# Site-patrol robot: product brief

**Who needs it and why**
- Guards of large fenced sites need eyes on rough perimeter tracks, day and night, without sending a person.
- The product is an unmanned four-wheeled robot that carries cameras, lamps and a loudspeaker well above its hull.
- Guards repair it on site: fuses and drive electronics must be reachable with hand tools while it stands on its wheels.

**Volume**
- 30 a year.

**Size and mass**
- At most 2.3 m long, 1.55 m wide (wheels straight) and 1.6 m high; at most 300 kg.
- At least 200 mm clear under the hull, standing on level ground.
- Main camera's line of sight at least 1.2 m above ground.

**Driving**
- 25 km/h on the level; short climbs of 40%.
- Turns within a 7 m circle on level ground.
- On a 20° side slope the hull leans no more than 12°.
- All four wheels stay on the ground with one on a 300 mm bank.
- 4 h on one charge at a mean draw of 1,000 W.

**Loads**
- 2.5 g on a bump, 0.8 g of braking, and 750 N from a kerb on one tyre.

**Safety**
- When power is lost it stops from 25 km/h within 6 m.
- A stop button cuts the drive; cameras and radio stay on.

**Environment**
- Outdoors all year, in rain and mud.

**Must fit**
- 51.2 V nominal system; site chargers of 58 V, 40 A.
- Pan-tilt camera, 8 kg: four M8 on a 101.6 mm circle.
- Two lidars, 103 mm across, one at each end: central 1/4-20 screw, two dowels 70 mm apart.
- Three fisheye cameras, 80 mm across, with M20 stems.

**Maker**
- A small vehicle workshop with two fitters.
- No steel moulds or press tools. Its printers take 220 × 220 × 400 mm.

**Design reasoning**

## What the ground does to it

The pieces add up to about 270 kg, so a wheel carries 270 × 9.81 / 4 = 662 N standing and 1,655 N at 2.5 g. Braking at 0.8 g is 2,119 N in all. I take the kerb's 750 N as sideways at the ground.

The hardest demand is the lean: 12° on a 20° slope. It settles the layout.

## Keeping the hull upright

| Choice | Taken | Weighed against it | Why that loses |
|---|---|---|---|
| Level hull | Hull hung on one lengthwise axis from two crossbeams that rock independently | Rigid frame, four sprung wheels | The hull leans at least the slope's 20° |
| | | Powered levelling | The battery gives 51.2 × 100 × 0.8 = 4,096 Wh with a fifth held back; 4,000 are spoken for, which leaves 24 W |
| Steering | Both ends, opposed | Front only | At 20° of lock the circle is about 10 m, against 6 m |
| Drive | Motor in each hub | Motors in the hull | Each shaft would cross four axes: roll, kingpin, tilt and swing |
| Camera support | Mast leaning 30°, foot 384 mm behind the middle | Upright mast in the middle | Battery and electronics lie there |

The roll axis is 650 mm high. Each beam rocks ±27°. A 300 mm bank under one wheel needs asin(300/1,260) = 14°, even if one beam takes it all.

Each beam carries two arched legs on kingpins that lean 21°. A leg ends in a tilting knuckle, a sprung swing arm and the wheel. Push-pull cables run between equal levers of 75 mm, on the hull and on the knuckle, so the knuckle turns back on its sloping tilt axis by about as much as the beam rolls. The tilt axis passes under the tyre's contact point, so the wheel hangs as a pendulum too and pulls the hull upright through its cable.

## From tyre to tower

- **Spindle.** The rear tyre stands 521 mm from the spindle's root: 1,655 × 0.521 = 862 N m. On 25 mm that is 562 MPa, so it is quenched and tempered 42CrMo4, which yields at about 750 MPa.
- **Pivots.** Two taper roller bearings 32005 sit in each leg foot, with pressure centres about 80 mm apart. They share 920 N m, about 11.5 kN each, against a static rating of about 30 kN.
- **Leg.** The tube is 50 × 40 × 5. At its foot weld the bump brings about 740 N m of bending and 420 N m of twist, together about 94 MPa. Welded 6061 yields at about 110 MPa.
- **Roll pin.** The front axle does 70% of the braking: 1,483 N × 0.65 m = 964 N m. On the 35 mm bearing seat that is 229 MPa. The root is 40 mm with filleted shoulders.
- **Tilt cable.** 750 N × 141 mm / 75 mm = 1.4 kN. The cable takes 2.5 kN in push.

## Torque at each axis

| Axis | Needs | Has |
|---|---|---|
| Wheel, 40% climb | 270 × 9.81 × (0.37 + 0.03) × 0.26 / 4 = 69 N m | 33 rated, 87 peak |
| Steering, standing | 2 × 662 × 0.8 × 0.081 × 22/35 = 54 N m, before friction | 120 rated, 142 peak |
| Camera pan, tilt | Little: the head is balanced on its shaft | 8 and 6 N m, self-locking worm gears |
| Roll, tilt, swing | Passive | Stops, cables and springs |

At each end a 42 N m gear motor turns the steering gear through 20:60 teeth of module 2. Two tie rods run from its crank to the legs.

The wheel turns at up to 306 rpm, which is 30 km/h on a 520 mm tyre.

## Pieces for thirty robots a year

Nothing here justifies a hard tool, so shapes come from cutting, turning, patterns and forming bucks.

| Pieces | Material | Process | What it asks of the shape |
|---|---|---|---|
| Frame, beams, swing arms, mast | Aluminium 6061-T6 | Box tube, sawn and welded | Straight cuts, bevels, copes, vents |
| Leg tubes | 6061-T6 | Bent soft, then aged | One bend, 150 mm radius |
| End towers, lugs, lamp plate | 6061-T6 | Laser cut | Flat outlines |
| Forks, leg heads, knuckles | 6061-T6 | Milled | Access from few sides |
| Floor, trays, tub sides | Aluminium 5052-H32 | Laser cut | 5 mm where threads are cut |
| Wheels, leg feet | Aluminium A356 | Sand cast, then milled | Draft from the parting |
| Pins, spindles, axles | Alloy steel 42CrMo4 | Turned | Seats for standard bearings |
| Steering gears, pinions | Steel 16MnCr5 | Hobbed, case-hardened | Open tooth ends |
| Side shells, deck, hatches | ASA | Vacuum formed, routed | 3 mm skin, sloping walls |
| Collar, cowl, leg covers | ASA | Printed | Must fit the printer; the 242 mm collar is made in thirds |

Bought: hub motor stators and rotors, dampers, calipers, tilt cables, bearings, tyres, battery, controllers, lidars, cameras and radar.

## Power, stopping and loose cables

Battery, 250 A fuse, isolator and contactor feed four wheel controllers and two steering motors. The converters for computer, cameras and radio branch off ahead of the contactor. The stop button opens a two-channel relay, which drops the contactor and the supply of both brake units. Springs then apply the calipers, at 35 bar in front and 15 bar behind. With pads at about 95 mm and friction of 0.4 that brakes at about 0.51 g, the turning wheels' inertia counted.

Motor cable and brake hose leave the tower together. Clamps under the beam, under the leg and inside the swing arm part them into three bights, which give slack for roll, for lock, and for tilt and swing. Beyond the last clamp they are fast to the arm, so nothing pulls at plug or caliper.

## Building and repairing it

1. Weld frame, beams, legs, arms and mast; bore their bearing seats after welding.
2. Fit battery from below, then floor, trays, tub sides and shells.
3. Bolt on roll pins and steering; hang the beams.
4. Ream each spindle and knuckle together for three dowels, then add legs, tie rods, knuckles with their arms, and tilt cables.
5. Build the motors into the wheels and fit them.
6. Set toe and camber.
7. Fit lamps and cameras to the mast, then slide it over its two cheeks.
8. Bleed the brakes, test the stop circuit and close panels and hatches.

Wing latches open the two hatches; the converters' fuses lie under the rear one. The main and branch fuses, wheel controllers and brake units lie behind four bay panels, each held by four screws, two of them through its leg stop.

## Check against the brief

| Target | Verdict |
|---|---|
| 2.3 × 1.55 × 1.6 m | Met: 2.060 × 1.382 × 1.442 m; the camera's visors reach 1.47 m as they tilt |
| 300 kg | Adding up the pieces gives an estimate of 270 kg. To be weighed |
| 200 mm clear | 229 mm under the floor's screw heads as drawn; at 270 kg springs and tyres sink further, which may take most of the 29 mm to spare. The sag is to be worked out before release, with stiffer springs if it takes more, and then to be measured |
| Camera at 1.2 m | Met: 1.358 m |
| 25 km/h | Motors allow 30; to be tested |
| 40% climb | Within peak torque only, so for short climbs: 69 N m of 87, but twice the rated 33. How long the windings bear that isn't shown; their heating must be worked out |
| 7 m circle | Met: about 6 m |
| 12° lean on 20° | Estimate 9.5° before friction; the tilt cables' friction must be added to the sum, and the lean tested |
| 300 mm bank | Met: 14° of 27° |
| 4 h at 1,000 W | The 100 Ah battery holds 51.2 × 100 = 5,120 Wh; with a fifth held back for age and cold, 4,096 Wh covers it by 2%. One of 80 Ah would be 10 kg lighter, but would do so only new and run flat. Sixteen cells about 36 mm thick take 16 × 36 = 576 mm in a row, so the case is 600 mm long; to be tested |
| 2.5 g, 0.8 g, 750 N | The sections worked above stay under yield in a single blow; fatigue at the leg's foot weld and the spindle's root has yet to be calculated; the tilt cable holds the kerb's 750 N up to about 150 mm above the ground; the rest of the load path is to be tested |
| Stop within 6 m | 6.94² / (2 × 0.51 × 9.81) = 4.8 m of braking, plus the units' delay, which may last 1.2/6.94 = 0.17 s; to be tested |
| Stop button, cameras stay on | Met by the circuit |
| Rain and mud | Shell sheds rain, floor drains, units are sealed; to be tested |
| Repair on its wheels | Met for fuses, wheel controllers and brake units, behind four screws a panel or under a latched hatch. Open for the steering motors' built-in drivers, which come out only with the beam off: they must move into the bays, or the buyer must say whether a stand will do. The battery needs a stand |
| Chargers, camera, lidar and fisheye mounts | Met: 58 V, 40 A socket and battery port; four M8 on 2 × 50.8 = 101.6 mm; at each end a 1/4-20 screw between dowel holes 2 × 35 = 70 mm apart; three 81 mm sockets with 20.6 mm holes for the stems |

Trade-offs I accept:

- One crank steers both wheels, so toe errs by an estimated 2° at 15° of roll and 6° at 27°.
- Beyond 12° of roll the leg stops shorten the lock downhill.
- Spindle and knuckle are replaced as a pair.
- A steering clevis may need its spacers picked.

One more point stays open. A kerb blow high on the tyre loads the tilt cable more. Its 2.5 kN is reached when the 750 N acts 250 mm from the tilt axis. The buyer must say how high the kerbs are; above about 150 mm the cable must be stronger or its levers longer.

design.py (build123d, millimetres) builds the pieces and their assembly, and ends with product, the parts list, where each made piece names the folder of its shop programs. Its other words: bodies: what moves as one, the first standing still; joins: how the copies of a body hold; joints: a tree, each at 0 in the pose drawn; stops: copies that meet at the end of a range; loops: pins that close a linkage; couples: gears, screws, belts and cables; rolls: how it runs on the floor; springs: their two ends; cables: drawn only; order: each copy with the way it comes from, and how far; show: about six seconds of the product at work; along: threaded on before the wire is fixed; yearly: how many are made in a year; spec: the ratings, loads, sizes and flows of such a product; drives: what moves each axis; tools: tool points with their payload; tolerances: datums, sizes and fits that matter, by piece. Part 1 of 6:

FILE: design.py
"""Four-wheeled pendulum patrol robot. The front is toward -x, the robot's left toward -y.

The hull hangs between two crossbeams that rock on one lengthwise axis. Each beam carries two arched legs on
leaning kingpins, and each leg a tilting knuckle, a sprung swing arm and a wheel with a hub motor.

It is sized for 2.5 g on a bump, 0.8 g of braking, and 750 N from a kerb on one tyre. The hull sheds rain and its floor drains;
the units in it are sealed by themselves. Pivot nuts lock themselves; screws in tapped holes are set with threadlocker.
"""

import functools
import math

from build123d import *


def sin(degrees):
    return math.sin(math.radians(degrees))


def cos(degrees):
    return math.cos(math.radians(degrees))


def tan(degrees):
    return math.tan(math.radians(degrees))


def polar(radius, degrees):
    return radius * cos(degrees), radius * sin(degrees)


X, Y, Z = Vector(1, 0, 0), Vector(0, 1, 0), Vector(0, 0, 1)
ON_FLOOR = (Align.CENTER, Align.CENTER, Align.MIN)
SIGNS = (-1, 1)
PITCH = {3: 0.5, 4: 0.7, 5: 0.8, 6: 1, 8: 1.25, 12: 1.75, 16: 2}
CLEAR = {3: 3.4, 4: 4.5, 5: 5.5, 6: 6.6, 8: 9}

# ---- Axes, given for the rear right corner; the other three are its mirror images
TYRE_R, HALF_TRACK = 260, 630
FRONT_AXLE_X, REAR_AXLE_X = 730, 810
ROLL_Z, BEAM_X, BEAM_HALF, FORK_REACH = 650, 780, 250, 62
# Kingpin and tilt axis pass well under the ground, so each wheel hangs as a pendulum too, and pulls the hull upright by its cable.
KINGPIN_LEAN, TILT_SLOPE = 21, 44
PIVOT_X, ARM_INSET, KNEE_ANGLE = 305, 118, 57
ROLL_RANGE, TILT_RANGE, STEER_RANGE, DROOP, BUMP = 27, 28, 35, 6, 10
HEAD_LONG, FOOT_LONG, KNUCKLE_T, HUB_LONG, BOSS_LONG = 52, 86, 44, 70, 60

UP = Vector(0, -sin(KINGPIN_LEAN), cos(KINGPIN_LEAN))  # along the kingpin
INWARD = Vector(0, -cos(KINGPIN_LEAN), -sin(KINGPIN_LEAN))
HEAD = Vector(BEAM_X, BEAM_HALF, ROLL_Z) - INWARD * FORK_REACH
MEET = HEAD - UP * ((HALF_TRACK - HEAD.Y) / sin(KINGPIN_LEAN))  # kingpin and tilt axis cross here, under the ground
TILT = Vector(cos(TILT_SLOPE), 0, -sin(TILT_SLOPE))  # along the tilt axis, down toward the tyre
OVER = Vector(sin(TILT_SLOPE), 0, cos(TILT_SLOPE))
PIVOT = MEET - TILT * ((BEAM_X - PIVOT_X) / cos(TILT_SLOPE))
FOOT = PIVOT - TILT * (KNUCKLE_T / 2 + 1 + FOOT_LONG / 2)
FOOT_SKEW = KNEE_ANGLE - UP.get_angle(-TILT)  # by so much the foot's barrel is out of square with the shin
THIGH = ((FOOT - HEAD) - UP * (FOOT - HEAD).dot(UP)).normalized()
SHIN = THIGH * cos(KNEE_ANGLE) - UP * sin(KNEE_ANGLE)
CROWN = THIGH * sin(KNEE_ANGLE) + UP * cos(KNEE_ANGLE)  # square to the shin, toward its cover
SIDE = UP.cross(THIGH)  # square to the leg's plane, toward the hull
SHIN_LONG = (HEAD - FOOT).dot(UP) / sin(KNEE_ANGLE)
THIGH_LONG = (FOOT - HEAD).dot(THIGH) - SHIN_LONG * cos(KNEE_ANGLE)
ARM_ROOT = PIVOT - Y * ARM_INSET
FRONT_ARM, REAR_ARM = (Vector(x - PIVOT.X, 0, TYRE_R - PIVOT.Z) for x in (FRONT_AXLE_X, REAR_AXLE_X))

# ---- Pivots: two taper roller bearings on a pin, set by a thin self-locking nut M20 x 1.5
PIVOT_BEARING, ROLL_BEARING = (25, 47, 15, 11.5), (35, 62, 18, 14)  # 32005 and 32007: bore, outside, width, width of the cup
PIN_D, PIN_FIT, SHIM_T, DRIVE_PLAY = 25, 24.98, 0.5, 0.06
NUT_D, NUT_PITCH, NUT_H, THREAD_LONG, RELIEF_DEEP, RELIEF_W = 20, 1.5, 10, 15, 1.1, 3
PIN_HEAD_D, PIN_HEAD_H, PIN_FLATS, PIN_KEY, PIN_KEY_DEEP, PIN_DRILL_DEEP = 36, 6, 21, 12.1, 10, 13
WASHER_D, WASHER_T, BARREL_D = 48, 3, 60
SLEEVE_D, CONE_SUNK, PIN_PRESS = 32, 13.5, 0.04  # a cone's inner face lies CONE_SUNK deep in its housing

# ---- Frame of box tube
TUBE, TUBE_WALL, TUBE_R = 30, 5, 4
FLOOR_Z, FLOOR_T, SHEET_T, TRAY_T = 232, 4, 3, 5
RAIL_Y, RAIL_HALF, POST_X, MAST_TUBE_X, BATTERY_TUBE_X = 148, 688, 315, 460, 320
LOWER_Z, UPPER_Z, CROSS_Z = FLOOR_Z + FLOOR_T + TUBE / 2, 470, 500
FRAME_Y, STRINGER_Y, STRINGER_HALF = RAIL_Y + TUBE / 2, 257, 330
BAY_Z, TOP_Z = LOWER_Z + TUBE / 2, UPPER_Z + TUBE / 2
TUB_HALF, TUB_SCREW_X, TUB_T = POST_X - 20, (-280, -122, 122, 280), 2
POST_Z, PANEL_TOP_Z, PANEL_SCREW_X, PANEL_END_Z = (LOWER_Z + UPPER_Z) / 2, 465, (POST_X, 610), 377
LEG_STOP_W, LEG_STOP_EAR, LEG_STOP_HIGH, LEG_STOP_Z = 20, 8, 62, (302, 348)
FLOOR_SCREW_X, BAY_SCREW_X, TOP_SCREW_X = (-560, -200, 200, 560), (350, 650), 270
DECK_POST_X, CROWN_POST_Y, BATTERY_SCREW_Y, BATTERY_FLANGE_Z = 560, 45, 90, FLOOR_Z + FLOOR_T + 6
BATTERY_Y = 11  # off the middle, so that the hull hangs level with the pole on its other side

# ---- End towers and what they carry
TOWER_T, TOWER_SHOULDER_Z, TOWER_NECK_Z, TOWER_NECK_Y, TOWER_TOP_Z = 15, 548, 706, 45, 762
TOWER_X = RAIL_HALF + TOWER_T
ROLL_PIN_D, ROLL_FILLET, ROLL_FLANGE_D, ROLL_FLANGE_T, ROLL_SCREW_R = 40, 1.5, 75, 10, 29
MODULE, GEAR_TEETH, PINION_TEETH, GEAR_W, PINION_W, BACKLASH = 2, 60, 20, 14, 15, 0.15
MOTOR_Z = ROLL_Z + MODULE * (GEAR_TEETH + PINION_TEETH) / 2
BUSH_D, BUSH_LONG, BUSH_FLANGE, BUSH_SUNK, GEAR_FLOAT = 44, 20, (52, 2), 1, 0.2
GEAR_X, GEAR_LONG = TOWER_X + BUSH_FLANGE[1] - BUSH_SUNK + GEAR_FLOAT / 2, 45.8
GEAR_SEAL_D, GEAR_SEAL_Z, GEAR_SHOULDER_Z, GEAR_CORD, GEAR_GROOVE = 112, 16.5, 18.5, 1.5, (110, 2)
CRANK_R, CRANK_SPREAD, CRANK_LIFT, CRANK_SLOT, CRANK_EYE_R, CRANK_CORE_R, CRANK_WAIST_R = 46, 20, 34, 13, 9.5, 29, 6.5
CRANK_EYES, BALL_LIFT = [polar(CRANK_R, s * CRANK_SPREAD) for s in SIGNS], 10
CRANK_PIN, ARM_EYE_PIN = (22, 7.5, 3), (30, 11, 5.5)  # shoulder screws 8 with M6: shoulder, thread, head
MOTOR_PILOT_D, MOTOR_SCREW_R, MOTOR_SHAFT_D, MOTOR_KEY = 32, 26, 18, (6, 25, 2.8)  # key to DIN 6885: width, length, depth in the hub
PINION_X, PINION_HUB_D, PINION_HUB_LONG, PINION_WASHER_T = TOWER_X + 0.5, 30, 11.5, 2
CASE_R, CASE_TOP_R, CASE_DEEP, CASE_WALL, CASE_FLANGE_T, CASE_EAR_R, CASE_PLAY = 64, 24, 16, 3, 6, 6, 0.5  # inside sizes
CASE_DOME_R, CASE_DOME_DEEP, CASE_EARS = 13, 22, ((-41, 58), (105, 25.5))  # ears: up from the roll axis, and to each side
CASE_SCREWS = [(up, s * y) for up, y in CASE_EARS for s in SIGNS]
STOP_D, STOP_SLEEVE_D, STOP_LONG, STOP_SLEEVE_LONG, STOP_ALONG = 22, 30, 92, 45, 120
STOP_ROOT_D, STOP_FLANGE_D, STOP_FLANGE_T, STOP_PILOT_D, STOP_PILOT_LONG, STOP_SCREW_R = 28, 64, 8, 16, 6, 23
GLAND_Y, GLAND_Z, HOSE_Y, SENSOR_GLAND_Z = 62, 500, 108, 505
GUARD_X, GUARD_Y, GUARD_Z, GUARD_FLANGE = 825, 125, (300, 470), 30
GUARD_SCREWS = [(y * 143, z) for y in SIGNS for z in (320, 430)]
HOOD_X, HOOD_Z, HOOD_SKIRT_Z, HOOD_SCREW_Z, HOOD_CUT_X = (628, 762), 769, 716, (726, 746), 719
LIDAR_X, REAR_LIDAR_X, LIDAR_DOWEL = 715, 690, 35
PLATFORM_Z, PLATFORM_T, PLATFORM_POSTS = HOOD_Z + 15, 6, [(x, y * 30) for x in (638, 745) for y in SIGNS]
BEACON_X, STAY_EYE = 605, (620, 62)
LIDAR_BOX, LIDAR_BOX_AT, LIDAR_BOX_SCREW = (50, 50, 22), (656, 737), 15  # its middle on the hood's left wall

# ---- Crossbeam
BEAM_W, BEAM_H, BEAM_WALL, BEAM_R, HUB_SIDE, HUB_FLUTE_R = 50, 60, 5, 6, 80, 8.5
HUB_X = BEAM_X + (HUB_LONG - BEAM_W) / 2  # its inner end is flush with the tubes
FORK_EAR, FORK_WEB = 10, 12
FORK_GAP = HEAD_LONG + 2 + 2 * SHIM_T
FORK_H = FORK_GAP + 2 * FORK_EAR
STOP_AT = Vector(0, STOP_ALONG, -(BEAM_H + STOP_SLEEVE_D) / 2).rotate(Axis.X, -ROLL_RANGE) + Z * ROLL_Z
STOP_SCREWS = [(s * STOP_AT.Y + y, STOP_AT.Z + z) for s in SIGNS for y, z in (polar(STOP_SCREW_R, a) for a in range(45, 360, 90))]
ANCHOR_X, LEVER_T, LEVER_R, ANCHOR_SPREAD, SENSOR_R = HUB_X + HUB_LONG / 2 + 1 + WASHER_T, 10, 75, 14, 33
TILT_ROD_X = ANCHOR_X + LEVER_T + BALL_LIFT

# ---- Tilt cable: at each end a rod slides in a guide tube, which swivels in a bulkhead fitting
LUG_UP, LUG_T, SHEATH_D, SHEATH_BEND, CORE_D = 200, 20, 13, 150, 6  # the lug's middle stands so far from the ball
BULKHEAD_D, BULKHEAD_NUT_H, BULKHEAD_SLOT, SWIVEL_AT, SWIVEL_R, FITTING_LONG, SHEATH_END = 16, 8, 16.4, 34, 7, 30, 12
GUIDE_D, GUIDE_LONG, TILT_ROD_LONG, STROKE = 11, 96, 114, 76
BRACKET_Y = ANCHOR_SPREAD + LUG_UP

# ---- Clamps for motor cable and brake hose, under beam and leg and inside the swing arm
MOTOR_CABLE_D, HOSE_D, CLAMP, CLAMP_SPREAD = 10, 5, (16, 38, 15), 11
BEAM_CLAMP_Y, LEG_CLAMP_AT, LEG_CLAMP_TURN = 215, 410, 45  # the leg's is turned away from the tyre
ARM_CLAMP_AT = 320  # from the arm's pivot, just behind the shock's foot

# ---- Leg, in its own plane: x from the kingpin along the thigh, z up the kingpin
LEG_W, LEG_H, LEG_WALL, LEG_R, KNEE_R = 40, 50, 5, 6, 150
HEAD_TAIL, FOOT_NECK, FOOT_D, LUG_REACH, LUG_NOSE = 110, 70, 62, 52, 98
SPIGOT, SPIGOT_R, WELD_BEVEL, PLUG_WELD_D, PLUG_WELD_AT = (40, LEG_W - 2 * LEG_WALL - 0.6, LEG_H - 2 * LEG_WALL - 0.6), 3, 4, 10, 25
FOOT_COLLAR, FOOT_SPIGOT = 6, 50
LOCK_ANGLE, LOCK_NOSE_H, LOCK_NOSE_W, LOCK_LAND, LOCK_ROOT = 23.24, 20, 15, 10, 65  # the kingpin's stop
KNEE_START = THIGH_LONG - KNEE_R * tan(KNEE_ANGLE / 2)
KNEE_END = KNEE_START + KNEE_R * math.radians(KNEE_ANGLE)
LEG_END = KNEE_END + SHIN_LONG - KNEE_R * tan(KNEE_ANGLE / 2) - FOOT_NECK - FOOT_COLLAR
COVER_WALL, COVER_GAP, COVER_SPRING = 2.4, 0.04, 26.5
# rows of the cover: way along the leg, lower edge and crown above the tube's middle
THIGH_COVER = [(44, 20, 33), (80, 14, 41), (130, 6, 50), (KNEE_START, 0, 55), (220, -2, 55), (255, -2, 56), (285, 0, 60), (315, 2, 59)]
SHIN_COVER = [(315, 2, 59), (KNEE_END, 3, 57), (400, 5, 52), (500, 9, 47), (600, 12, 41), (LEG_END + FOOT_COLLAR - 1, 16, 34)]
STEER_ARM_AT, STEER_ARM_BOLTS, STEER_ARM_T, STEER_NOSE_W, STEER_SLOPE = 76, 36, 20, 22, 35
STEER_EYE = Vector(25, 0, -16)  # on the clevis's upper cheek, from the middle of the head's underside
CLEVIS_GAP, CLEVIS_HIGH, CLEVIS_NOSE, CLEVIS_THROAT, CLEVIS_BACK, CLEVIS_R = 20.1, 26, 10, 15, 25, 6.5  # from that eye
ROD_END_LONG, ROD_ENGAGED, TIE_ROD_D, TIE_THREAD = 36, 12, 12, 22

# ---- Knuckle (x toward the hull, z over the tilt axis), swing arm and shock
KNUCKLE_HUB_R, KNUCKLE_BOSS, BRIDGE_Z, SHOCK_EYE_Z, EYE_GAP, KNUCKLE_EAR = 28, 35, 63, 121, 20.4, 12
KNUCKLE_DOWELS = [polar(19, a) for a in (0, 120, 240)]
DOWEL_D = 6  # ISO 2338 m6, in holes that are reamed H7 through spindle and knuckle together
KNUCKLE_IN = ARM_INSET + BOSS_LONG / 2 + 1
ARM_TUBE, AXLE_BOSS_D, SHOCK_LONG, SHOCK_LUG_H, SHOCK_LUG_T = 40, 50, 200, 42, 5
SHOCK_TOP = ARM_ROOT + OVER * SHOCK_EYE_Z
SPRING_WIRE, SPRING_D, SPRING_FROM, SPRING_LONG, SPRING_PRELOAD = 8.5, 48, 36, 137, 21

# ---- Wheel and hub motor: z outward from the tyre's middle
BEAD_R, BEAD_HALF, WELL_R, RIM_HALF = 357.1 / 2, 55 / 2, 168, 32  # rim 14 x 2.15 for a tube, with cylindrical bead seats, ISO 4249-3
RIM_R = BEAD_R + 14
SPOKES, SPOKE_SWEEP, TREAD_ROWS = 16, 10, 56
SHELL_R, SHELL_BORE_R, SHELL_HALF, COVER_R, COVER_SCREW_R, COVER_SCREWS = 110, 90, 30, 103, 97, 8
STACK_HALF, STATOR_R, STATOR_BORE_R, SLOTS, MAGNETS, MOTOR_HALF = 22.5, 82.3, 55, 27, 30, 37
ROTOR_HALF, LEDGE_R, O_RING_CORD, O_RING_RECESS, JACK_SCREWS = 25.5, 88, 2, (2.6, 1.5), 4
INNER_BEARING, OUTER_BEARING, SEAL = (25, 52, 15), (20, 47, 14), (30, 47, 7)  # 6205 and 6204, both C3, and lip seal
INNER_PRESS, OUTER_PRESS = 0.04, 0.035  # the outer rings stay tight in their aluminium covers to 85 C
INNER_BEARING_Z, CLIP_T, CLIP_GROOVE = 42, 2, (55, 2.15)  # groove to DIN 472
DISC_R, DISC_T, DISC_Z, DISC_SCREW_R, DISC_PILOT_D = 110, 3, -64, 32, 52
AXLE_SEAT_Z, AXLE_BORE, KEY_W, KEY_H, KEY_DEPTH = -85, 12, 8, 7, 4  # keys to DIN 6885
ARM_KEY, CARRIER_KEY = (-115, 32), (-6, 40)  # middle and length
AXLE_FIT, CARRIER_NUT_D, CARRIER_NUT_H = 24.96, 24, 10
CARRIER_END, CARRIER_WASHER, DISC_SPRING = 15.5, (52, 4), (50, 25.4, 3, 3.3)  # DIN 2093 A 50: outside, bore, thickness, height as set
LEAD_D, LEAD_WAY_D, PHASE_Z, PHASE_ANGLES = 3, 4, -26, (147, 169, 191)  # the leads' ways through the carrier's rim
CALIPER_SCREW, CALIPER_PLATE_T, CALIPER_WAY = (120, 42), 8, Vector(-sin(50), 0, cos(50))
PLATE_SEAT_D, PLATE_BEVEL = 46, 3  # the axle boss's spigot
HALL_Z, HALL_SCREW_R, HALL_SCREW_ANGLE, BOARD_T = -31, 52, 22, 1.6

# ---- Shell
SKIN_T, SKIN_Y, SKIN_END, SHOULDER_Z, CREASE_Z, CREASE_X = 3, 275, 686, 537, 452, 337
SKIRT_SLOPE, TAPER, NECK_X, NECK_TAPER, NECK_LEAN, HEM_Z, HEM_R = 0.5, 0.5, 497, 0.08, 0.1, 353, 1900
DECK_Z, CROWN_Z, CROWN_Y, CROWN_SLOPE, CROWN_X, CREASE_R = 563, 608, 75, 14, 450, 8
BAND_SCREW_X, SKIRT_SCREW_Z, SEAM = (-300, -216, 0, 216, 300), 368, 0.5
SHELL_SEAM_X, STRAP, STRAP_Z = 105, (50, 80), 402
HATCH_LIFT, HATCH_Y, OPENING_Y, LATCH_Y, LATCH_HOLE_D = 11, 230, 160, 192, 8.5
FRONT_HATCH, REAR_HATCH, FRONT_OPENING, REAR_OPENING = (-348, -30), (-10, 342), (-298, -62), (22, 298)
LATCH_X, FAN_X, FAN_PITCH, STOP_BUTTON = (-194, 171), -235, 71.5, (395, -150)
COWL_X, COWL_H, COWL_WALL, COWL_PLUG_D = (-335, -168), 32, 2.4, 12

# ---- Mast and head
MAST_LEAN, MAST_DEEP, MAST_WIDE, MAST_WALL, MAST_R, PLATE_T = 30, 120, 70, 4, 8, 8
MAST_BASE_Z, MAST_BASE_X, MAST_TOP_Z = CROSS_Z + TUBE / 2 + PLATE_T, 384, 1016
MAST_WAY = Vector(-sin(MAST_LEAN), 0, cos(MAST_LEAN))
MAST_LONG, MAST_SCREWS, CHEEK_LONG, CHEEK_W = (MAST_TOP_Z - MAST_BASE_Z) / cos(MAST_LEAN), ((-14, 138), (18, 270)), 320, 100
COLLAR_Z, COLLAR_H, COLLAR_R, POD_Z, POD_BACK_R, POD_ANGLES = MAST_TOP_Z + PLATE_T, 116, 122, 66, 82, (180, 60, -60)
PILLAR_D, PILLAR_RELIEF, PILLARS = 14, 1.5, [polar(90, a) for a in (0, 120, 240)]
CAMERA_Z, CAMERA_SCREW_R, PAN_Z, TILT_Z, PAN_ANGLE = COLLAR_Z + COLLAR_H + PLATE_T, 50.8, 62, 210, 12  # four M8 on a 101.6 circle
LAMP_PLATE_Z, LAMP_PLATE_T, LAMP_POSTS = 926, 5, [(x, y * 50) for x in (-30, 45) for y in SIGNS]
UPPER_LAMPS = [(*polar(106, a), a) for a in (90, 150, 210, 270)] + [(114, y * 82, y * 25) for y in SIGNS]  # x, y, the way it shines
LOWER_LAMPS = [(-56, 0, 180), (0, -98, 270), (0, 98, 90), (100, -74, 0), (100, 74, 0)]
HORN_PIVOT, HORN_DIP, HORN_SCREW_Y, HORN_PORT, HORN_PORT_D = Vector(45, 0, 808), 12, 14, 285, 12

# ---- Antenna pole of 40 x 40 profile with 8 mm slots
POLE, POLE_Y, POLE_TOP_Z, POLE_LIP = 40, -RAIL_Y, 1112, 4.5
POLE_X = RAIL_HALF - POLE / 2
POLE_FOOT_Z, POLE_CLAMP_Z, PANEL_CLAMP_Z, BRACKET_T = (497, 537), (560, 625), (986, 1014), 4
PANEL_DIP, PANEL_BEND_Z, PANEL_SCREWS, PANEL_BRACKET_T = 9, 1055, (45, 80), 6
RADIO_X, AERIAL_X, WHIP_X, TIE_Z = 658, 762, 663, (855, 1000)

# ---- Bought electrics: middle on the tray, case, screw, columns and rows of sockets
CONTROLLER, BRAKE_UNIT = (585, 62, 140, 110, 50, 5, 4, 1), (420, 52, 110, 90, 105, 5, 3, 2)
FUSE, CONTACTOR, BUS_BLOCK = (420, -100, 110, 36, 40, 5, 2, 1), (420, -30, 64, 64, 72, 5, 2, 2), (420, 75, 120, 80, 40, 5, 5, 2)
COMPUTER, SWITCH, RECEIVER = (-180, -65, 180, 130, 45, 5, 4, 1), (12, -95, 140, 70, 26, 4, 6, 2), (0, -10, 64, 56, 24, 4, 2, 1)
CONVERTER_24, CONVERTER_12 = (-195, 85, 140, 84, 40, 5, 4, 1), (-40, 85, 90, 70, 32, 4, 2, 1)
RELAY, FUSE_BOX, FAN_SOCKET = (100, 85, 110, 46, 40, 4, 6, 1), (228, 85, 70, 60, 30, 4, 4, 1), (-200, 21, 40, 24, 16, 4, 2, 1)
FOOT_T, FOOT_REACH, SOCKET_H = 4, 12, 8
BATTERY, BOARD, BOARD_AT, BOARD_INSET, BOARD_LIFT = (600, 230, 205), (130, 90), (185, -70), 5, 10
BOARD_PLUGS = {"supply": (-42, 36), "lamps": (0, 36), "beacon": (21, 36), "fan": (42, 36), "front bus": (-44, -37), "rear bus": (-26, -37), "computer": (-8, -37),
               "relay": (10, -37), "front roll": (28, -37), "rear roll": (46, -37)}
LEADS = {**dict.fromkeys(BOARD_PLUGS, 4), "supply": 6, "lamps": 7, "relay": 5, "beacon": 3, "fan": 3}  # diameters
BOX, BOX_WALL, BOX_CORNER, LEAD_HOLE_D = (150, 110, 34), 2.4, 4.5, 12  # the board's cover


# ================================================================ features that many pieces share


def turn(*outline):
    """Revolves an outline of (radius, z), or (radius, z, fillet), about the z axis."""
    with BuildSketch(Plane.XZ) as section:
        add(rounded(*outline))
    revolve(section.sketch, Axis.Z)


def bore(d, spots, way, depth):
    """Plain or tapped holes from each spot along way."""
    with Locations(*[Plane(Vector(spot), z_dir=way) for spot in spots]):
        Cylinder(d / 2, depth, align=ON_FLOOR, mode=Mode.SUBTRACT)


def tap(d, spots, way, depth):
    """Blind tapped holes, with the core hole three pitches deeper."""
    bore(d, spots, way, depth)
    bore(d - PITCH[d], spots, way, depth + 3 * PITCH[d])


def lead_in(d, spots, way, size=0.5):
    """A chamfer at the mouths of bores."""
    with Locations(*[Plane(Vector(spot), z_dir=way) for spot in spots]):
        Cone(d / 2 + size, d / 2, size, align=ON_FLOOR, mode=Mode.SUBTRACT)


def box_tube(plane, wide, high, long, wall=TUBE_WALL, corner=TUBE_R):
    with BuildSketch(plane) as section:
        RectangleRounded(wide, high, corner)
        if corner > wall:
            RectangleRounded(wide - 2 * wall, high - 2 * wall, corner - wall, mode=Mode.SUBTRACT)
        else:
            Rectangle(wide - 2 * wall, high - 2 * wall, mode=Mode.SUBTRACT)
    extrude(section.sketch, long)


def rounded(*corners):
    """A face through corners (x, y) or (x, y, radius)."""
    face = Face(Wire.make_polygon([c[:2] for c in corners]))
    for corner in corners:
        if len(corner) > 2:
            face = face.fillet_2d(corner[2], [face.vertices().sort_by_distance((*corner[:2], 0))[0]])
    return face if face.normal_at().Z > 0 else -face


def link(*eyes):
    """The convex outline round circles (x, y, radius), given counterclockwise."""
    sides = []
    for (x0, y0, r0), (x1, y1, r1) in zip(eyes, eyes[1:] + eyes[:1]):
        out = math.degrees(math.atan2(y1 - y0, x1 - x0) - math.acos((r0 - r1) / math.hypot(x1 - x0, y1 - y0)))
        sides.append((Vector(x0, y0) + Vector(polar(r0, out)), Vector(x1, y1) + Vector(polar(r1, out))))
    edges = [Edge.make_line(a, b) for a, b in sides]
    edges += [Edge.make_tangent_arc(b, b - a, c) for (a, b), (c, _) in zip(sides, sides[1:] + sides[:1])]
    return Face(Wire(edges))


def folded(middle, t, r):
    """The section of sheet t thick that is bent along the line middle, with inside radius r."""
    points = [Vector(p) for p in middle]
    ways = [(b - a).normalized() for a, b in zip(points, points[1:])]
    left, right = [], []
    for point, before, after in zip(points, ways[:1] + ways, ways + ways[-1:]):
        across = Z.cross(before + after) * (t / 2 / (1 + before.dot(after)))
        bend = before.cross(after).Z
        radii = [(), ()] if abs(bend) < 1e-9 else [(r,), (r + t,)] if bend > 0 else [(r + t,), (r,)]
        left.append((*tuple(point + across)[:2], *radii[0]))
        right.append((*tuple(point - across)[:2], *radii[1]))
    return rounded(*right, *left[::-1])


def cup_seat(bearing=PIVOT_BEARING):
    """Its diameter (P7, in aluminium), its depth, and the bore behind its shoulder."""
    return bearing[1] - 0.04, bearing[2] - 1, bearing[1] - 6


def bearing_seats(long, lower=PIVOT_BEARING):
    """Seats for two cups, back to back, with lead-ins."""
    for s, (d, deep, waist) in ((1, cup_seat()), (-1, cup_seat(lower))):
        half = [(0, long / 2), (d / 2 + 0.6, long / 2), (d / 2, long / 2 - 0.6), (d / 2, long / 2 - deep), (waist / 2, long / 2 - deep), (waist / 2, 0), (0, 0)]
        with BuildSketch(Plane.XZ) as section:
            Polygon(*[(r, s * z) for r, z in half[::-s]], align=None)
        revolve(section.sketch, Axis.Z, mode=Mode.SUBTRACT)


def threaded_end(z, shank_d=PIN_FIT, d=NUT_D, long=THREAD_LONG, edge=0.8):
    """A pin's outline from its shoulder at z: relief, thread with a pitch of 1.5, and chamfer."""
    relief, end = d / 2 - RELIEF_DEEP, z + long
    return [(shank_d / 2, z - edge), (shank_d / 2 - edge, z), (relief, z), (relief, z + RELIEF_W), (d / 2, z + RELIEF_W), (d / 2, end - 1.2), (d / 2 - 1.2, end)]


def drive_hexagon(play=0, angle=0):
    return Face(Wire.make_polygon([polar((PIN_FLATS + play) / 2 / cos(30), angle + a) for a in range(0, 360, 60)]))


def pin_hexagon(z):
    extrude(Pos(0, 0, z) * (Face(Wire.make_circle(PIN_D)) - drive_hexagon()), LEVER_T, dir=Z, mode=Mode.SUBTRACT)


def keyway(bore_d, wide, deep, z0, z1):
    with Locations((0, 0, z0)):
        Box(bore_d / 2 + deep, wide, z1 - z0, align=(Align.MIN, Align.CENTER, Align.MIN), mode=Mode.SUBTRACT)


def involute(teeth):
    """The outline of a spur gear, with a tooth on the x axis."""
    pitch = MODULE * teeth / 2
    base, root, tip = pitch * cos(20), pitch - 1.25 * MODULE, pitch + MODULE

    def half_tooth(r):
        pressure = math.acos(min(base / r, 1))
        return math.degrees((math.pi * MODULE - 2 * BACKLASH) / (4 * pitch) + tan(20) - math.radians(20) - math.tan(pressure) + pressure)

    start = max(base, root)
    radii = [start + (tip - start) * k / 4 for k in range(5)]
    edges = []
    for k in range(teeth):
        a, step = 360 * k / teeth, 360 / teeth
        for s in SIGNS:
            edges.append(Edge.make_spline([Vector(polar(r, a + s * half_tooth(r))) for r in radii]))
            if root < start:
                edges.append(Edge.make_line(polar(root, a + s * half_tooth(start)), polar(start, a + s * half_tooth(start))))
        edges.append(Edge.make_three_point_arc(*[polar(tip, a + s * half_tooth(tip)) for s in (-1, 0, 1)]))
        edges.append(Edge.make_three_point_arc(*[polar(root, a + b) for b in (half_tooth(start), step / 2, step - half_tooth(start))]))
    face = Face(Wire(edges))
    return face if face.normal_at().Z > 0 else -face


def feet(unit, side=1):
    """Where the screws of a bought case stand on its tray."""
    x, y, long, wide = unit[:4]
    across = (0,) if wide < 70 else (8 - wide / 2, wide / 2 - 8)
    return [(x + a * (long + FOOT_REACH) / 2, side * y + b) for a in SIGNS for b in across]


BOARD_HOLES = [(a * (BOARD[0] / 2 - BOARD_INSET), b * (BOARD[1] / 2 - BOARD_INSET)) for a in SIGNS for b in SIGNS]
BOX_SCREWS = [(a * (BOX[0] / 2 - BOX_CORNER), b * (BOX[1] / 2 - BOX_CORNER)) for a in SIGNS for b in SIGNS]
TOP_UNITS = (COMPUTER, SWITCH, RECEIVER, CONVERTER_24, CONVERTER_12, RELAY, FUSE_BOX, FAN_SOCKET)


# ================================================================ frame


def make_lower_rail():
    with BuildPart() as rail:
        box_tube(Plane.YZ.offset(-RAIL_HALF), TUBE, TUBE, 2 * RAIL_HALF)
        bore(5, [(x, TUBE / 2, 0) for x in (*TUB_SCREW_X, *[s * x for s in SIGNS for x in PANEL_SCREW_X])], -Y, TUBE_WALL)
        bore(5, [(x, 0, -TUBE / 2) for x in FLOOR_SCREW_X], Z, TUBE_WALL)
        bore(5, [(s * x, 0, TUBE / 2) for s in SIGNS for x in BAY_SCREW_X], -Z, TUBE_WALL)
    return rail.part


def make_upper_rail():
    with BuildPart() as rail:
        box_tube(Plane.YZ.offset(-RAIL_HALF), TUBE, TUBE, 2 * RAIL_HALF)
        bore(5, [(x, TUBE / 2, 0) for x in TUB_SCREW_X], -Y, TUBE_WALL)
        bore(5, [(s * x, 0, TUBE / 2) for s in SIGNS for x in (TOP_SCREW_X, DECK_POST_X)], -Z, TUBE_WALL)
    return rail.part


def cross_member(half, d, spots):
    with BuildPart() as tube:
        box_tube(Plane.YZ.offset(-half), TUBE, TUBE, 2 * half)
        bore(d, [(x, 0, TUBE / 2) for x in spots], -Z, TUBE_WALL)
    return tube.part


def make_post():
    return cross_member((UPPER_Z - LOWER_Z - TUBE) / 2, 5, [0])


def make_battery_tube():
    return cross_member(RAIL_Y - TUBE / 2, 5, [BATTERY_Y + s * BATTERY_SCREW_Y for s in SIGNS])


def make_cross_tube():
    return cross_member(STRINGER_Y - TUBE / 2, 5, [-CROWN_POST_Y, CROWN_POST_Y])


def make_mast_tube():
    return cross_member(FRAME_Y, 4.2, [RAIL_Y - TUBE])


def make_stringer():
    return cross_member(STRINGER_HALF, 5, BAND_SCREW_X)


def make_tower():
    half = [(FRAME_Y, FLOOR_Z + FLOOR_T), (FRAME_Y, TOWER_SHOULDER_Z, 10), (TOWER_NECK_Y, TOWER_NECK_Z, 20), (TOWER_NECK_Y, TOWER_TOP_Z, 6)]
    with BuildPart() as tower:
        with BuildSketch(Plane.YZ):
            add(rounded(*half, *[(-c[0], *c[1:]) for c in half[::-1]]))
            with Locations((0, sum(GUARD_Z) / 2)):
                RectangleRounded(2 * GUARD_Y - 40, GUARD_Z[1] - GUARD_Z[0] - 40, 20, mode=Mode.SUBTRACT)
            with Locations((0, ROLL_Z)):
                Circle(ROLL_PIN_D / 2, mode=Mode.SUBTRACT)
                with PolarLocations(ROLL_SCREW_R, 4, 45):
                    Circle(8 / 2, mode=Mode.SUBTRACT)
            with Locations((0, MOTOR_Z)):
                Circle(MOTOR_PILOT_D / 2, mode=Mode.SUBTRACT)
                with PolarLocations(MOTOR_SCREW_R, 4, 45):
                    Circle(CLEAR[5] / 2, mode=Mode.SUBTRACT)
            for d, spots in ((STOP_PILOT_D, [(s * STOP_AT.Y, STOP_AT.Z) for s in SIGNS]), (8, STOP_SCREWS), (20, [(s * GLAND_Y, GLAND_Z) for s in SIGNS]),
                             (12, [(-HOSE_Y, GLAND_Z), (0, SENSOR_GLAND_Z), (HOSE_Y, GLAND_Z)]), (5, GUARD_SCREWS), (CLEAR[8], [(POLE_Y, z) for z in POLE_FOOT_Z]),
                             (4, [(y, ROLL_Z + up) for up, y in CASE_SCREWS])):
                with Locations(*spots):
                    Circle(d / 2, mode=Mode.SUBTRACT)
        extrude(amount=TOWER_T)
        lead_in(ROLL_PIN_D, [Z * ROLL_Z], X, ROLL_FILLET)
        lead_in(MOTOR_PILOT_D, [Z * MOTOR_Z], X)
        bore(10, [Vector(TOWER_T, *polar(MOTOR_SCREW_R, a)) + Z * MOTOR_Z for a in range(45, 360, 90)], -X, 6)
        for s in SIGNS:
            tap(5, [(TOWER_T / 2, s * FRAME_Y, PANEL_END_Z)], Y * -s, 12)
            tap(5, [(TOWER_T / 2, s * TOWER_NECK_Y, z) for z in HOOD_SCREW_Z], Y * -s, 10)
    return tower.part


def make_mast_base():
    with BuildPart() as base:
        with BuildSketch():
            with Locations(((POST_X + MAST_TUBE_X) / 2, 0)):
                RectangleRounded(MAST_TUBE_X - POST_X + 16, 2 * MAST_WIDE, 8)
                RectangleRounded(100, 36, 10, mode=Mode.SUBTRACT)  # lets rain out of the mast
        extrude(amount=PLATE_T)
    return base.part


def make_mast_cheek():
    """Two stand on the mast base, and the mast slides over them."""
    reach, across = CHEEK_W / 2 / cos(MAST_LEAN), Vector(polar(CHEEK_W / 2, MAST_LEAN))
    top = Vector(polar(CHEEK_LONG, 90 + MAST_LEAN))
    with BuildPart() as cheek:
        with BuildSketch(Plane.XZ):
            add(rounded((-reach, 0), (reach, 0), (*tuple(top + across)[:2], 20), (*tuple(top - across)[:2], 20)))
            with Locations(*[Vector(screw).rotate(Axis.Z, MAST_LEAN) for screw in MAST_SCREWS]):
                Circle(8 / 2, mode=Mode.SUBTRACT)
        extrude(amount=PLATE_T / 2, both=True)
    return cheek.part


def plate(outline, t, *holes):
    """A flat piece on z = 0; holes are (diameter, spots)."""
    with BuildPart() as flat:
        with BuildSketch():
            add(outline)
            for d, spots in holes:
                with Locations(*spots):
                    Circle(d / 2, mode=Mode.SUBTRACT)
        extrude(amount=t)
    return flat.part


def oblong(x0, x1, y0, y1, r):
    return rounded((x0, y0, r), (x1, y0, r), (x1, y1, r), (x0, y1, r))


def make_floor():
    return plate(oblong(-TOWER_X, TOWER_X, -FRAME_Y - 6, FRAME_Y + 6, 6), FLOOR_T, (CLEAR[5], [(x, s * RAIL_Y) for x in FLOOR_SCREW_X for s in SIGNS]), (8, [(-400, 0), (400, 0)]))


TUB_SCREWS = [(x, z) for x in TUB_SCREW_X for z in (LOWER_Z, UPPER_Z)]
BAY_PANEL_SCREWS, LEG_STOP_SCREWS = [(PANEL_SCREW_X[1], LOWER_Z), (RAIL_HALF + TOWER_T / 2, PANEL_END_Z)], [(POST_X, LOWER_Z), (POST_X, POST_Z)]


def make_tub_side():
    return plate(oblong(-TUB_HALF, TUB_HALF, FLOOR_Z + FLOOR_T + SEAM, TOP_Z - SEAM, 3), TUB_T, (CLEAR[5], TUB_SCREWS))


def make_bay_panel():
    """Its screws lie under the shell's hem, and it drops out between hull and wheel: the way to fuses, controllers and brake units."""
    return plate(oblong(TUB_HALF + SEAM, TOWER_X, FLOOR_Z + FLOOR_T + SEAM, PANEL_TOP_Z, 3), TUB_T, (CLEAR[5], BAY_PANEL_SCREWS + LEG_STOP_SCREWS))


def make_leg_stop():
    """When roll and lock add up, the leg's cable lug meets it before the leg can meet the shell. x runs out from the bay panel, y up."""
    low, high, ear, (foot, tip) = LOWER_Z - 9, POST_Z + 9, LEG_STOP_EAR, LEG_STOP_Z
    with BuildPart() as stop:
        with BuildSketch():
            add(rounded((0, low), (ear, low, 2), (ear, foot, 8), (LEG_STOP_HIGH, tip, 2), (ear, tip, 6.5), (ear, high, 2), (0, high)))
        extrude(amount=LEG_STOP_W / 2, both=True)
        bore(CLEAR[5], [(0, z) for _, z in LEG_STOP_SCREWS], X, ear)
    return stop.part


def bay_tray(units):
    screws = [p for unit, side in [(CONTROLLER, s) for s in SIGNS] + units for p in feet(unit, side)]
    return plate(oblong(POST_X + 24, RAIL_HALF - 10, 3 - FRAME_Y, FRAME_Y - 3, 6), TRAY_T, (CLEAR[5], [(x, s * RAIL_Y) for x in BAY_SCREW_X for s in SIGNS]), (5, screws))


def make_front_tray():
    return bay_tray([(BRAKE_UNIT, s) for s in SIGNS])


def make_rear_tray():
    return bay_tray([(unit, 1) for unit in (FUSE, CONTACTOR, BUS_BLOCK)])


def make_top_tray():
    return plate(oblong(24 - POST_X, POST_X - 24, 3 - FRAME_Y, FRAME_Y - 3, 6), TRAY_T, (CLEAR[5], [(a * TOP_SCREW_X, b * RAIL_Y) for a in SIGNS for b in SIGNS]),
                 *[(unit[5], feet(unit)) for unit in TOP_UNITS], *[(d, [(BOARD_AT[0] + x, BOARD_AT[1] + y) for x, y in spots]) for d, spots in ((3, BOARD_HOLES), (4, BOX_SCREWS))])


def make_control_board():
    return plate(oblong(-BOARD[0] / 2, BOARD[0] / 2, -BOARD[1] / 2, BOARD[1] / 2, 3), BOARD_T, (3.2, BOARD_HOLES))


def box_rim():
    """The wall of the board's cover, with a column for a screw in each corner."""
    with BuildSketch() as rim:
        RectangleRounded(*BOX[:2], BOX_CORNER)
        Rectangle(BOX[0] - 2 * BOX_WALL, BOX[1] - 2 * BOX_WALL, mode=Mode.SUBTRACT)
        with Locations(*BOX_SCREWS):
            Circle(BOX_CORNER)
            Circle(CLEAR[4] / 2, mode=Mode.SUBTRACT)
    return rim.sketch


def make_board_cover():
    """Keeps spray off the control board."""
    roof = plate(RectangleRounded(*BOX[:2], BOX_CORNER), BOX_WALL, (CLEAR[4], BOX_SCREWS), (LEAD_HOLE_D, BOARD_PLUGS.values()))
    with BuildPart() as cover:
        extrude(box_rim(), BOX[2])
        with Locations((0, 0, BOX[2] - BOX_WALL)):
            add(roof)
    return cover.part


# ================================================================ the hull's ends


def guard(*holes):
    """A box on the tower, open below, with a flange each side."""
    t, face, side = SHEET_T, GUARD_X - SHEET_T / 2, GUARD_Y - SHEET_T / 2
    half = [(TOWER_X + t / 2, GUARD_Y + GUARD_FLANGE), (TOWER_X + t / 2, side), (face, side)]
    lid_half, wall_top = GUARD_Y - 2 * t - 3, GUARD_Z[1] - 2 * t - 3
    with BuildPart() as box:
        with BuildSketch(Plane.XY.offset(GUARD_Z[0])):
            add(folded(half + [(x, -y) for x, y in half[::-1]], t, t))
        extrude(amount=wall_top - GUARD_Z[0])
        with BuildSketch(Plane.XZ):
            add(folded([(face, wall_top), (face, GUARD_Z[1] - t / 2), (TOWER_X + 1, GUARD_Z[1] - t / 2)], t, t))
        extrude(amount=lid_half, both=True)
        bore(CLEAR[5], [(TOWER_X, y, z) for y, z in GUARD_SCREWS], X, t)
        for d, spots in holes:
            bore(d, [(GUARD_X, y, z) for y, z in spots], -X, t)
    return box.part


RADAR_Z, RADAR_SCREW_Y, PANEL_PART_Y, PANEL_PART_D = 400, 55, 50, 28


def make_nose_guard():
    return guard((CLEAR[5], [(s * RADAR_SCREW_Y, RADAR_Z) for s in SIGNS]), (20, [(0, RADAR_Z)]))


def make_tail_guard():
    return guard((PANEL_PART_D + 0.4, [(s * PANEL_PART_Y, RADAR_Z) for s in SIGNS]))  # isolator and charging socket


LIDAR_BOX_SCREWS = [(LIDAR_BOX_AT[0] + s * LIDAR_BOX_SCREW, LIDAR_BOX_AT[1]) for s in SIGNS]


def make_steering_hood():
    t, side = SHEET_T, TOWER_NECK_Y + SHEET_T / 2
    with BuildPart() as hood:
        with BuildSketch(Plane.YZ.offset(HOOD_X[0])):
            add(folded([(side, HOOD_SKIRT_Z), (side, HOOD_Z - t / 2), (-side, HOOD_Z - t / 2), (-side, HOOD_SKIRT_Z)], t, t))
        extrude(amount=HOOD_X[1] - HOOD_X[0])
        with BuildSketch(Plane.XZ):  # the tie rods and the beam swing under this cut
            add(rounded((HOOD_CUT_X, HOOD_SKIRT_Z), (HOOD_X[1], HOOD_SKIRT_Z), (HOOD_X[1], HOOD_SKIRT_Z + 26), (HOOD_CUT_X + 12, HOOD_SKIRT_Z + 26, 8)))
        extrude(amount=2 * side, both=True, mode=Mode.SUBTRACT)
        bore(CLEAR[5], [(RAIL_HALF + TOWER_T / 2, -2 * side, z) for z in HOOD_SCREW_Z], Y, 4 * side)
        bore(CLEAR[5], [(x, -2 * side, z) for x, z in LIDAR_BOX_SCREWS], Y, 4 * side)  # through both walls, so that it serves both ends
        bore(CLEAR[6], [(LIDAR_X, 0, HOOD_Z)], -Z, t)  # for the lidar's 1/4-20 screw
        bore(4.2, [(LIDAR_X + s * LIDAR_DOWEL, 0, HOOD_Z) for s in SIGNS], -Z, t)
        bore(CLEAR[5], [(x, y, HOOD_Z) for x, y in PLATFORM_POSTS], -Z, t)
    return hood.part


def make_platform():
    """Carries the rear lidar, the beacon and the eyes of the stays."""
    outline = link((BEACON_X, 0, 30), (STAY_EYE[0], -STAY_EYE[1], 14), (742, -32, 14), (742, 32, 14), (STAY_EYE[0], STAY_EYE[1], 14))
    return plate(outline, PLATFORM_T, (CLEAR[5], PLATFORM_POSTS), (CLEAR[6], [(REAR_LIDAR_X, 0)]), (4.2, [(REAR_LIDAR_X, s * LIDAR_DOWEL) for s in SIGNS]),
                 (6, [(STAY_EYE[0], s * STAY_EYE[1]) for s in SIGNS]), (12, [(BEACON_X, 0)]))


def make_roll_pin():
    """z = 0 is the tower's inner face. Like a stub axle, it has the larger bearing and filleted shoulders where it is bent most."""
    shoulder, lever = HUB_X - HUB_LONG / 2 - 1 - WASHER_T - RAIL_HALF, ANCHOR_X - RAIL_HALF
    seat, inner, step, end = ROLL_PIN_D / 2 - 0.02, ROLL_BEARING[0] / 2 - 0.01, lever - WASHER_T - PIVOT_BEARING[2] - 3, lever + LEVER_T - 1
    with BuildPart() as pin:
        turn((0, -ROLL_FLANGE_T), (ROLL_FLANGE_D / 2 - 1, -ROLL_FLANGE_T), (ROLL_FLANGE_D / 2, 1 - ROLL_FLANGE_T), (ROLL_FLANGE_D / 2, 0), (seat, 0, ROLL_FILLET),
             (seat, shoulder - 0.3), (seat - 0.3, shoulder), (inner, shoulder, ROLL_FILLET), (inner, step - 20), (PIN_FIT / 2, step), *threaded_end(end), (0, end + THREAD_LONG))
        pin_hexagon(lever - 1)
        bore(CLEAR[8], [polar(ROLL_SCREW_R, a) for a in range(45, 360, 90)], -Z, ROLL_FLANGE_T)
    return pin.part


def make_thrust_washer():
    return plate(Face(Wire.make_circle(WASHER_D / 2)), WASHER_T, (PIN_D + 0.3, [(0, 0)]))


def make_roll_washer():
    """Its chamfer clears the roll pin's fillet."""
    bore_r, r = ROLL_BEARING[0] / 2 + 0.05, WASHER_D / 2
    with BuildPart() as washer:
        turn((bore_r + ROLL_FILLET, 0), (r, 0), (r, WASHER_T), (bore_r, WASHER_T), (bore_r, ROLL_FILLET))
    return washer.part


def pin_seat(mouth, way, pin, thread_deep):
    """For a shoulder screw: the shoulder fits both cheeks of a clevis, and seats on a flat floor."""
    bore(8, [mouth], way, pin[0])
    tap(6, [Vector(mouth) + way * pin[0]], way, thread_deep)

def crank_outline():
    """Two eyes on a core; the waist leaves the rod ends' shanks room at full lock."""
    reach, eye_reach = CRANK_CORE_R + CRANK_WAIST_R, CRANK_EYE_R + CRANK_WAIST_R
    waist = CRANK_SPREAD + math.degrees(math.acos((CRANK_R ** 2 + reach ** 2 - eye_reach ** 2) / (2 * CRANK_R * reach)))
    with BuildSketch() as outline:
        with BuildLine():
            for s, eye in zip(SIGNS, CRANK_EYES):
                eye, hollow = Vector(eye), Vector(polar(reach, s * waist))
                neck, foot = eye + (hollow - eye) * (CRANK_EYE_R / eye_reach), polar(CRANK_CORE_R, s * waist)
                ThreePointArc(eye + X * CRANK_EYE_R, eye + Y * (s * CRANK_EYE_R), neck)
                RadiusArc(neck, foot, s * CRANK_WAIST_R)
            Line(*[Vector(eye) + X * CRANK_EYE_R for eye in CRANK_EYES])
            CenterArc((0, 0), CRANK_CORE_R, waist, 360 - 2 * waist)
        make_face()
    return outline.sketch


def make_steering_gear():
    """Case-hardened teeth, a shoulder that is sealed in the gear case, and a clevis that holds both tie rods in double shear."""
    seal, root = GEAR_SEAL_D / 2, GEAR_GROOVE[0] / 2
    near, far = (GEAR_SEAL_Z + s * GEAR_GROOVE[1] / 2 for s in SIGNS)
    with BuildPart() as gear:
        extrude(involute(GEAR_TEETH), GEAR_W)
        turn((0, GEAR_W), (seal, GEAR_W), (seal, near), (root, near), (root, far), (seal, far), (seal, GEAR_SHOULDER_Z), (0, GEAR_SHOULDER_Z))
        extrude(Pos(0, 0, GEAR_SHOULDER_Z) * crank_outline(), GEAR_LONG - GEAR_SHOULDER_Z, dir=Z)
        with BuildSketch(Plane.XZ):
            add(oblong(CRANK_CORE_R, GEAR_SEAL_D, CRANK_LIFT - CRANK_SLOT / 2, CRANK_LIFT + CRANK_SLOT / 2, 1))
        extrude(amount=seal, both=True, mode=Mode.SUBTRACT)
        bore(BUSH_D, [Z * 0], Z, GEAR_LONG)
        for z, way in ((0, Z), (GEAR_LONG, -Z)):
            bore(BUSH_FLANGE[0] + 1, [Z * z], way, BUSH_SUNK)
            lead_in(BUSH_D, [Z * z + way * BUSH_SUNK], way, 0.6)
        for eye in CRANK_EYES:
            pin_seat((*eye, GEAR_LONG), -Z, CRANK_PIN, CRANK_PIN[1] + 1.5)
    return gear.part


def make_pinion():
    """Case-hardened."""
    hub, back = PINION_HUB_D / 2, -PINION_HUB_LONG
    with BuildPart() as pinion:
        extrude(involute(PINION_TEETH), PINION_W)
        turn((0, back), (hub - 0.5, back), (hub, back + 0.5), (hub, 0, 0.8), (hub + 1, 0), (hub + 1, 1), (0, 1))
        bore(MOTOR_SHAFT_D, [Z * back], Z, PINION_W - back)
        lead_in(MOTOR_SHAFT_D, [Z * back], Z)
        keyway(MOTOR_SHAFT_D, MOTOR_KEY[0], MOTOR_KEY[2], back, PINION_W)  # DIN 6885
    return pinion.part


PINION_AT = Vector(MOTOR_Z - ROLL_Z, 0)


def case_outline(wall=0):
    return link((0, 0, CASE_R + wall), (PINION_AT.X, 0, CASE_TOP_R + wall))


def case_flange():
    """It also covers the motor's screws."""
    (low, wide), (high, narrow) = CASE_EARS
    rim, top, side = (0, 0, CASE_R + CASE_WALL), high + CASE_EAR_R, narrow + CASE_EAR_R
    with BuildSketch() as flange:
        add(link(rim, (low, -wide, CASE_EAR_R), rim, (PINION_AT.X, 0, CASE_TOP_R + CASE_WALL), rim, (low, wide, CASE_EAR_R)))
        add(rounded((0, -side), (top, -side, CASE_EAR_R), (top, side, CASE_EAR_R), (0, side)))
        fillet([v for v in flange.vertices() if abs(abs(v.Y) - side) < 0.01 and v.X < high - 1], 12)
    return flange.sketch


def make_gear_case():
    """Bedded on the tower in sealant and packed with grease, it shuts in both gears."""
    seal = GEAR_SEAL_D + CASE_PLAY
    with BuildPart() as case:
        extrude(case_flange(), CASE_FLANGE_T, dir=Z)
        extrude(case_outline(CASE_WALL), CASE_DEEP + CASE_WALL, dir=Z)
        with Locations(PINION_AT):
            Cylinder(CASE_DOME_R + CASE_WALL, CASE_DOME_DEEP + CASE_WALL, align=ON_FLOOR)
        extrude(case_outline(), CASE_DEEP, dir=Z, mode=Mode.SUBTRACT)
        bore(2 * CASE_DOME_R, [PINION_AT], Z, CASE_DOME_DEEP)
        bore(seal, [Z * CASE_DEEP], Z, CASE_WALL)
        lead_in(seal, [Z * CASE_DEEP], Z)
        bore(CLEAR[4], CASE_SCREWS, Z, CASE_FLANGE_T)
    return case.part


def make_stop_post():
    """Its flange takes a whole axle's load, when the two beams lie on opposite stops."""
    r, root, rim, pilot, step = STOP_D / 2, STOP_ROOT_D / 2, STOP_FLANGE_D / 2, STOP_PILOT_D / 2 - 0.05, STOP_LONG - STOP_SLEEVE_LONG
    with BuildPart() as post:
        turn((0, -STOP_PILOT_LONG), (pilot - 0.6, -STOP_PILOT_LONG), (pilot, 0.6 - STOP_PILOT_LONG), (pilot, 0), (rim, 0), (rim, STOP_FLANGE_T - 0.5), (rim - 0.5, STOP_FLANGE_T),
             (root + 2, STOP_FLANGE_T), (root, STOP_FLANGE_T + 2), (root, step), (r, step), (r, STOP_LONG - 1), (r - 1, STOP_LONG), (0, STOP_LONG))
        bore(CLEAR[8], [polar(STOP_SCREW_R, a) for a in range(45, 360, 90)], Z, STOP_FLANGE_T)
    return post.part


def make_anchor_plate():
    """Fixed to the roll pin, so to the hull; the tilt cables push and pull against it."""
    outline = link((SENSOR_R, 0, 10), (0, 8, 18), (-LEVER_R, ANCHOR_SPREAD, 11), (-LEVER_R, -ANCHOR_SPREAD, 11), (0, -8, 18))
    with BuildPart() as anchor:
        with BuildSketch():
            add(outline)
            add(drive_hexagon(DRIVE_PLAY), mode=Mode.SUBTRACT)
            with Locations((SENSOR_R, 0), *[(-LEVER_R, s * ANCHOR_SPREAD) for s in SIGNS]):
                Circle(8 / 2, mode=Mode.SUBTRACT)
        extrude(amount=LEVER_T)
    return anchor.part


# ================================================================ crossbeam


def make_beam_hub():
    """With the steering straight, the crank's pins and their key pass along its two flutes. At its inner end the tubes are welded through in a bevel, and dressed flush."""
    with BuildPart() as hub:
        Box(HUB_SIDE, HUB_SIDE, HUB_LONG)
        chamfer(hub.edges().filter_by(Axis.X).group_by(Axis.Z)[0], WELD_BEVEL)
        with BuildSketch() as section:
            Rectangle(HUB_SIDE, HUB_SIDE)
            chamfer(section.vertices(), 4)
            with Locations(*CRANK_EYES):
                Circle(HUB_FLUTE_R, mode=Mode.SUBTRACT)
        extrude(amount=HUB_LONG, both=True, mode=Mode.INTERSECT)
        bearing_seats(HUB_LONG, ROLL_BEARING)
    return hub.part


def make_beam_tube():
    """x runs outward from the roll axis."""
    with BuildPart() as tube:
        box_tube(Plane.YZ.offset(HUB_SIDE / 2), BEAM_W, BEAM_H, BEAM_HALF, BEAM_WALL, BEAM_R)
        split(bisect_by=Plane((BEAM_HALF, 0, 0), z_dir=(cos(KINGPIN_LEAN), 0, sin(KINGPIN_LEAN))), keep=Keep.BOTTOM)
        bore(4.2, [(HUB_SIDE, 0, -BEAM_H / 2)], Z, BEAM_WALL)  # vent
        bore(5, [(BEAM_CLAMP_Y, 0, -BEAM_H / 2)], Z, BEAM_WALL)
    return tube.part


def make_fork():
    gap, web = FORK_GAP / 2, FORK_REACH - FORK_WEB
    with BuildPart() as fork:
        with BuildSketch():
            Circle(BARREL_D / 2)
            Rectangle(FORK_REACH, BARREL_D, align=(Align.MIN, Align.CENTER))
            Circle(PIN_D / 2, mode=Mode.SUBTRACT)
        extrude(amount=FORK_H / 2, both=True)
        with BuildSketch(Plane.XZ):
            add(rounded((-BARREL_D, -gap), (web, -gap, 10), (web, gap, 10), (-BARREL_D, gap)))
        extrude(amount=BARREL_D, both=True, mode=Mode.SUBTRACT)
        for s in SIGNS:
            lead_in(PIN_D, [Z * (s * FORK_H / 2)], Z * -s)
    return fork.part


def make_cable_bracket():
    """A tilt cable's fitting drops into its slot; x = 0 is the beam's outer face, z = 0 its middle."""
    eye = TILT_ROD_X - BEAM_X - BEAM_W / 2
    with BuildPart() as bracket:
        with BuildSketch(Plane.XZ):
            add(rounded((0, 24), (0, -24), (eye - 24, -LEVER_R - 18, 10), (eye + 14, -LEVER_R - 18, 4), (eye + 14, -50, 20), (22, 24, 10)))
            with Locations((eye + 15, -LEVER_R)):
                SlotCenterToCenter(30, BULKHEAD_SLOT, mode=Mode.SUBTRACT)
        extrude(amount=LUG_T / 2, both=True)
    return bracket.part
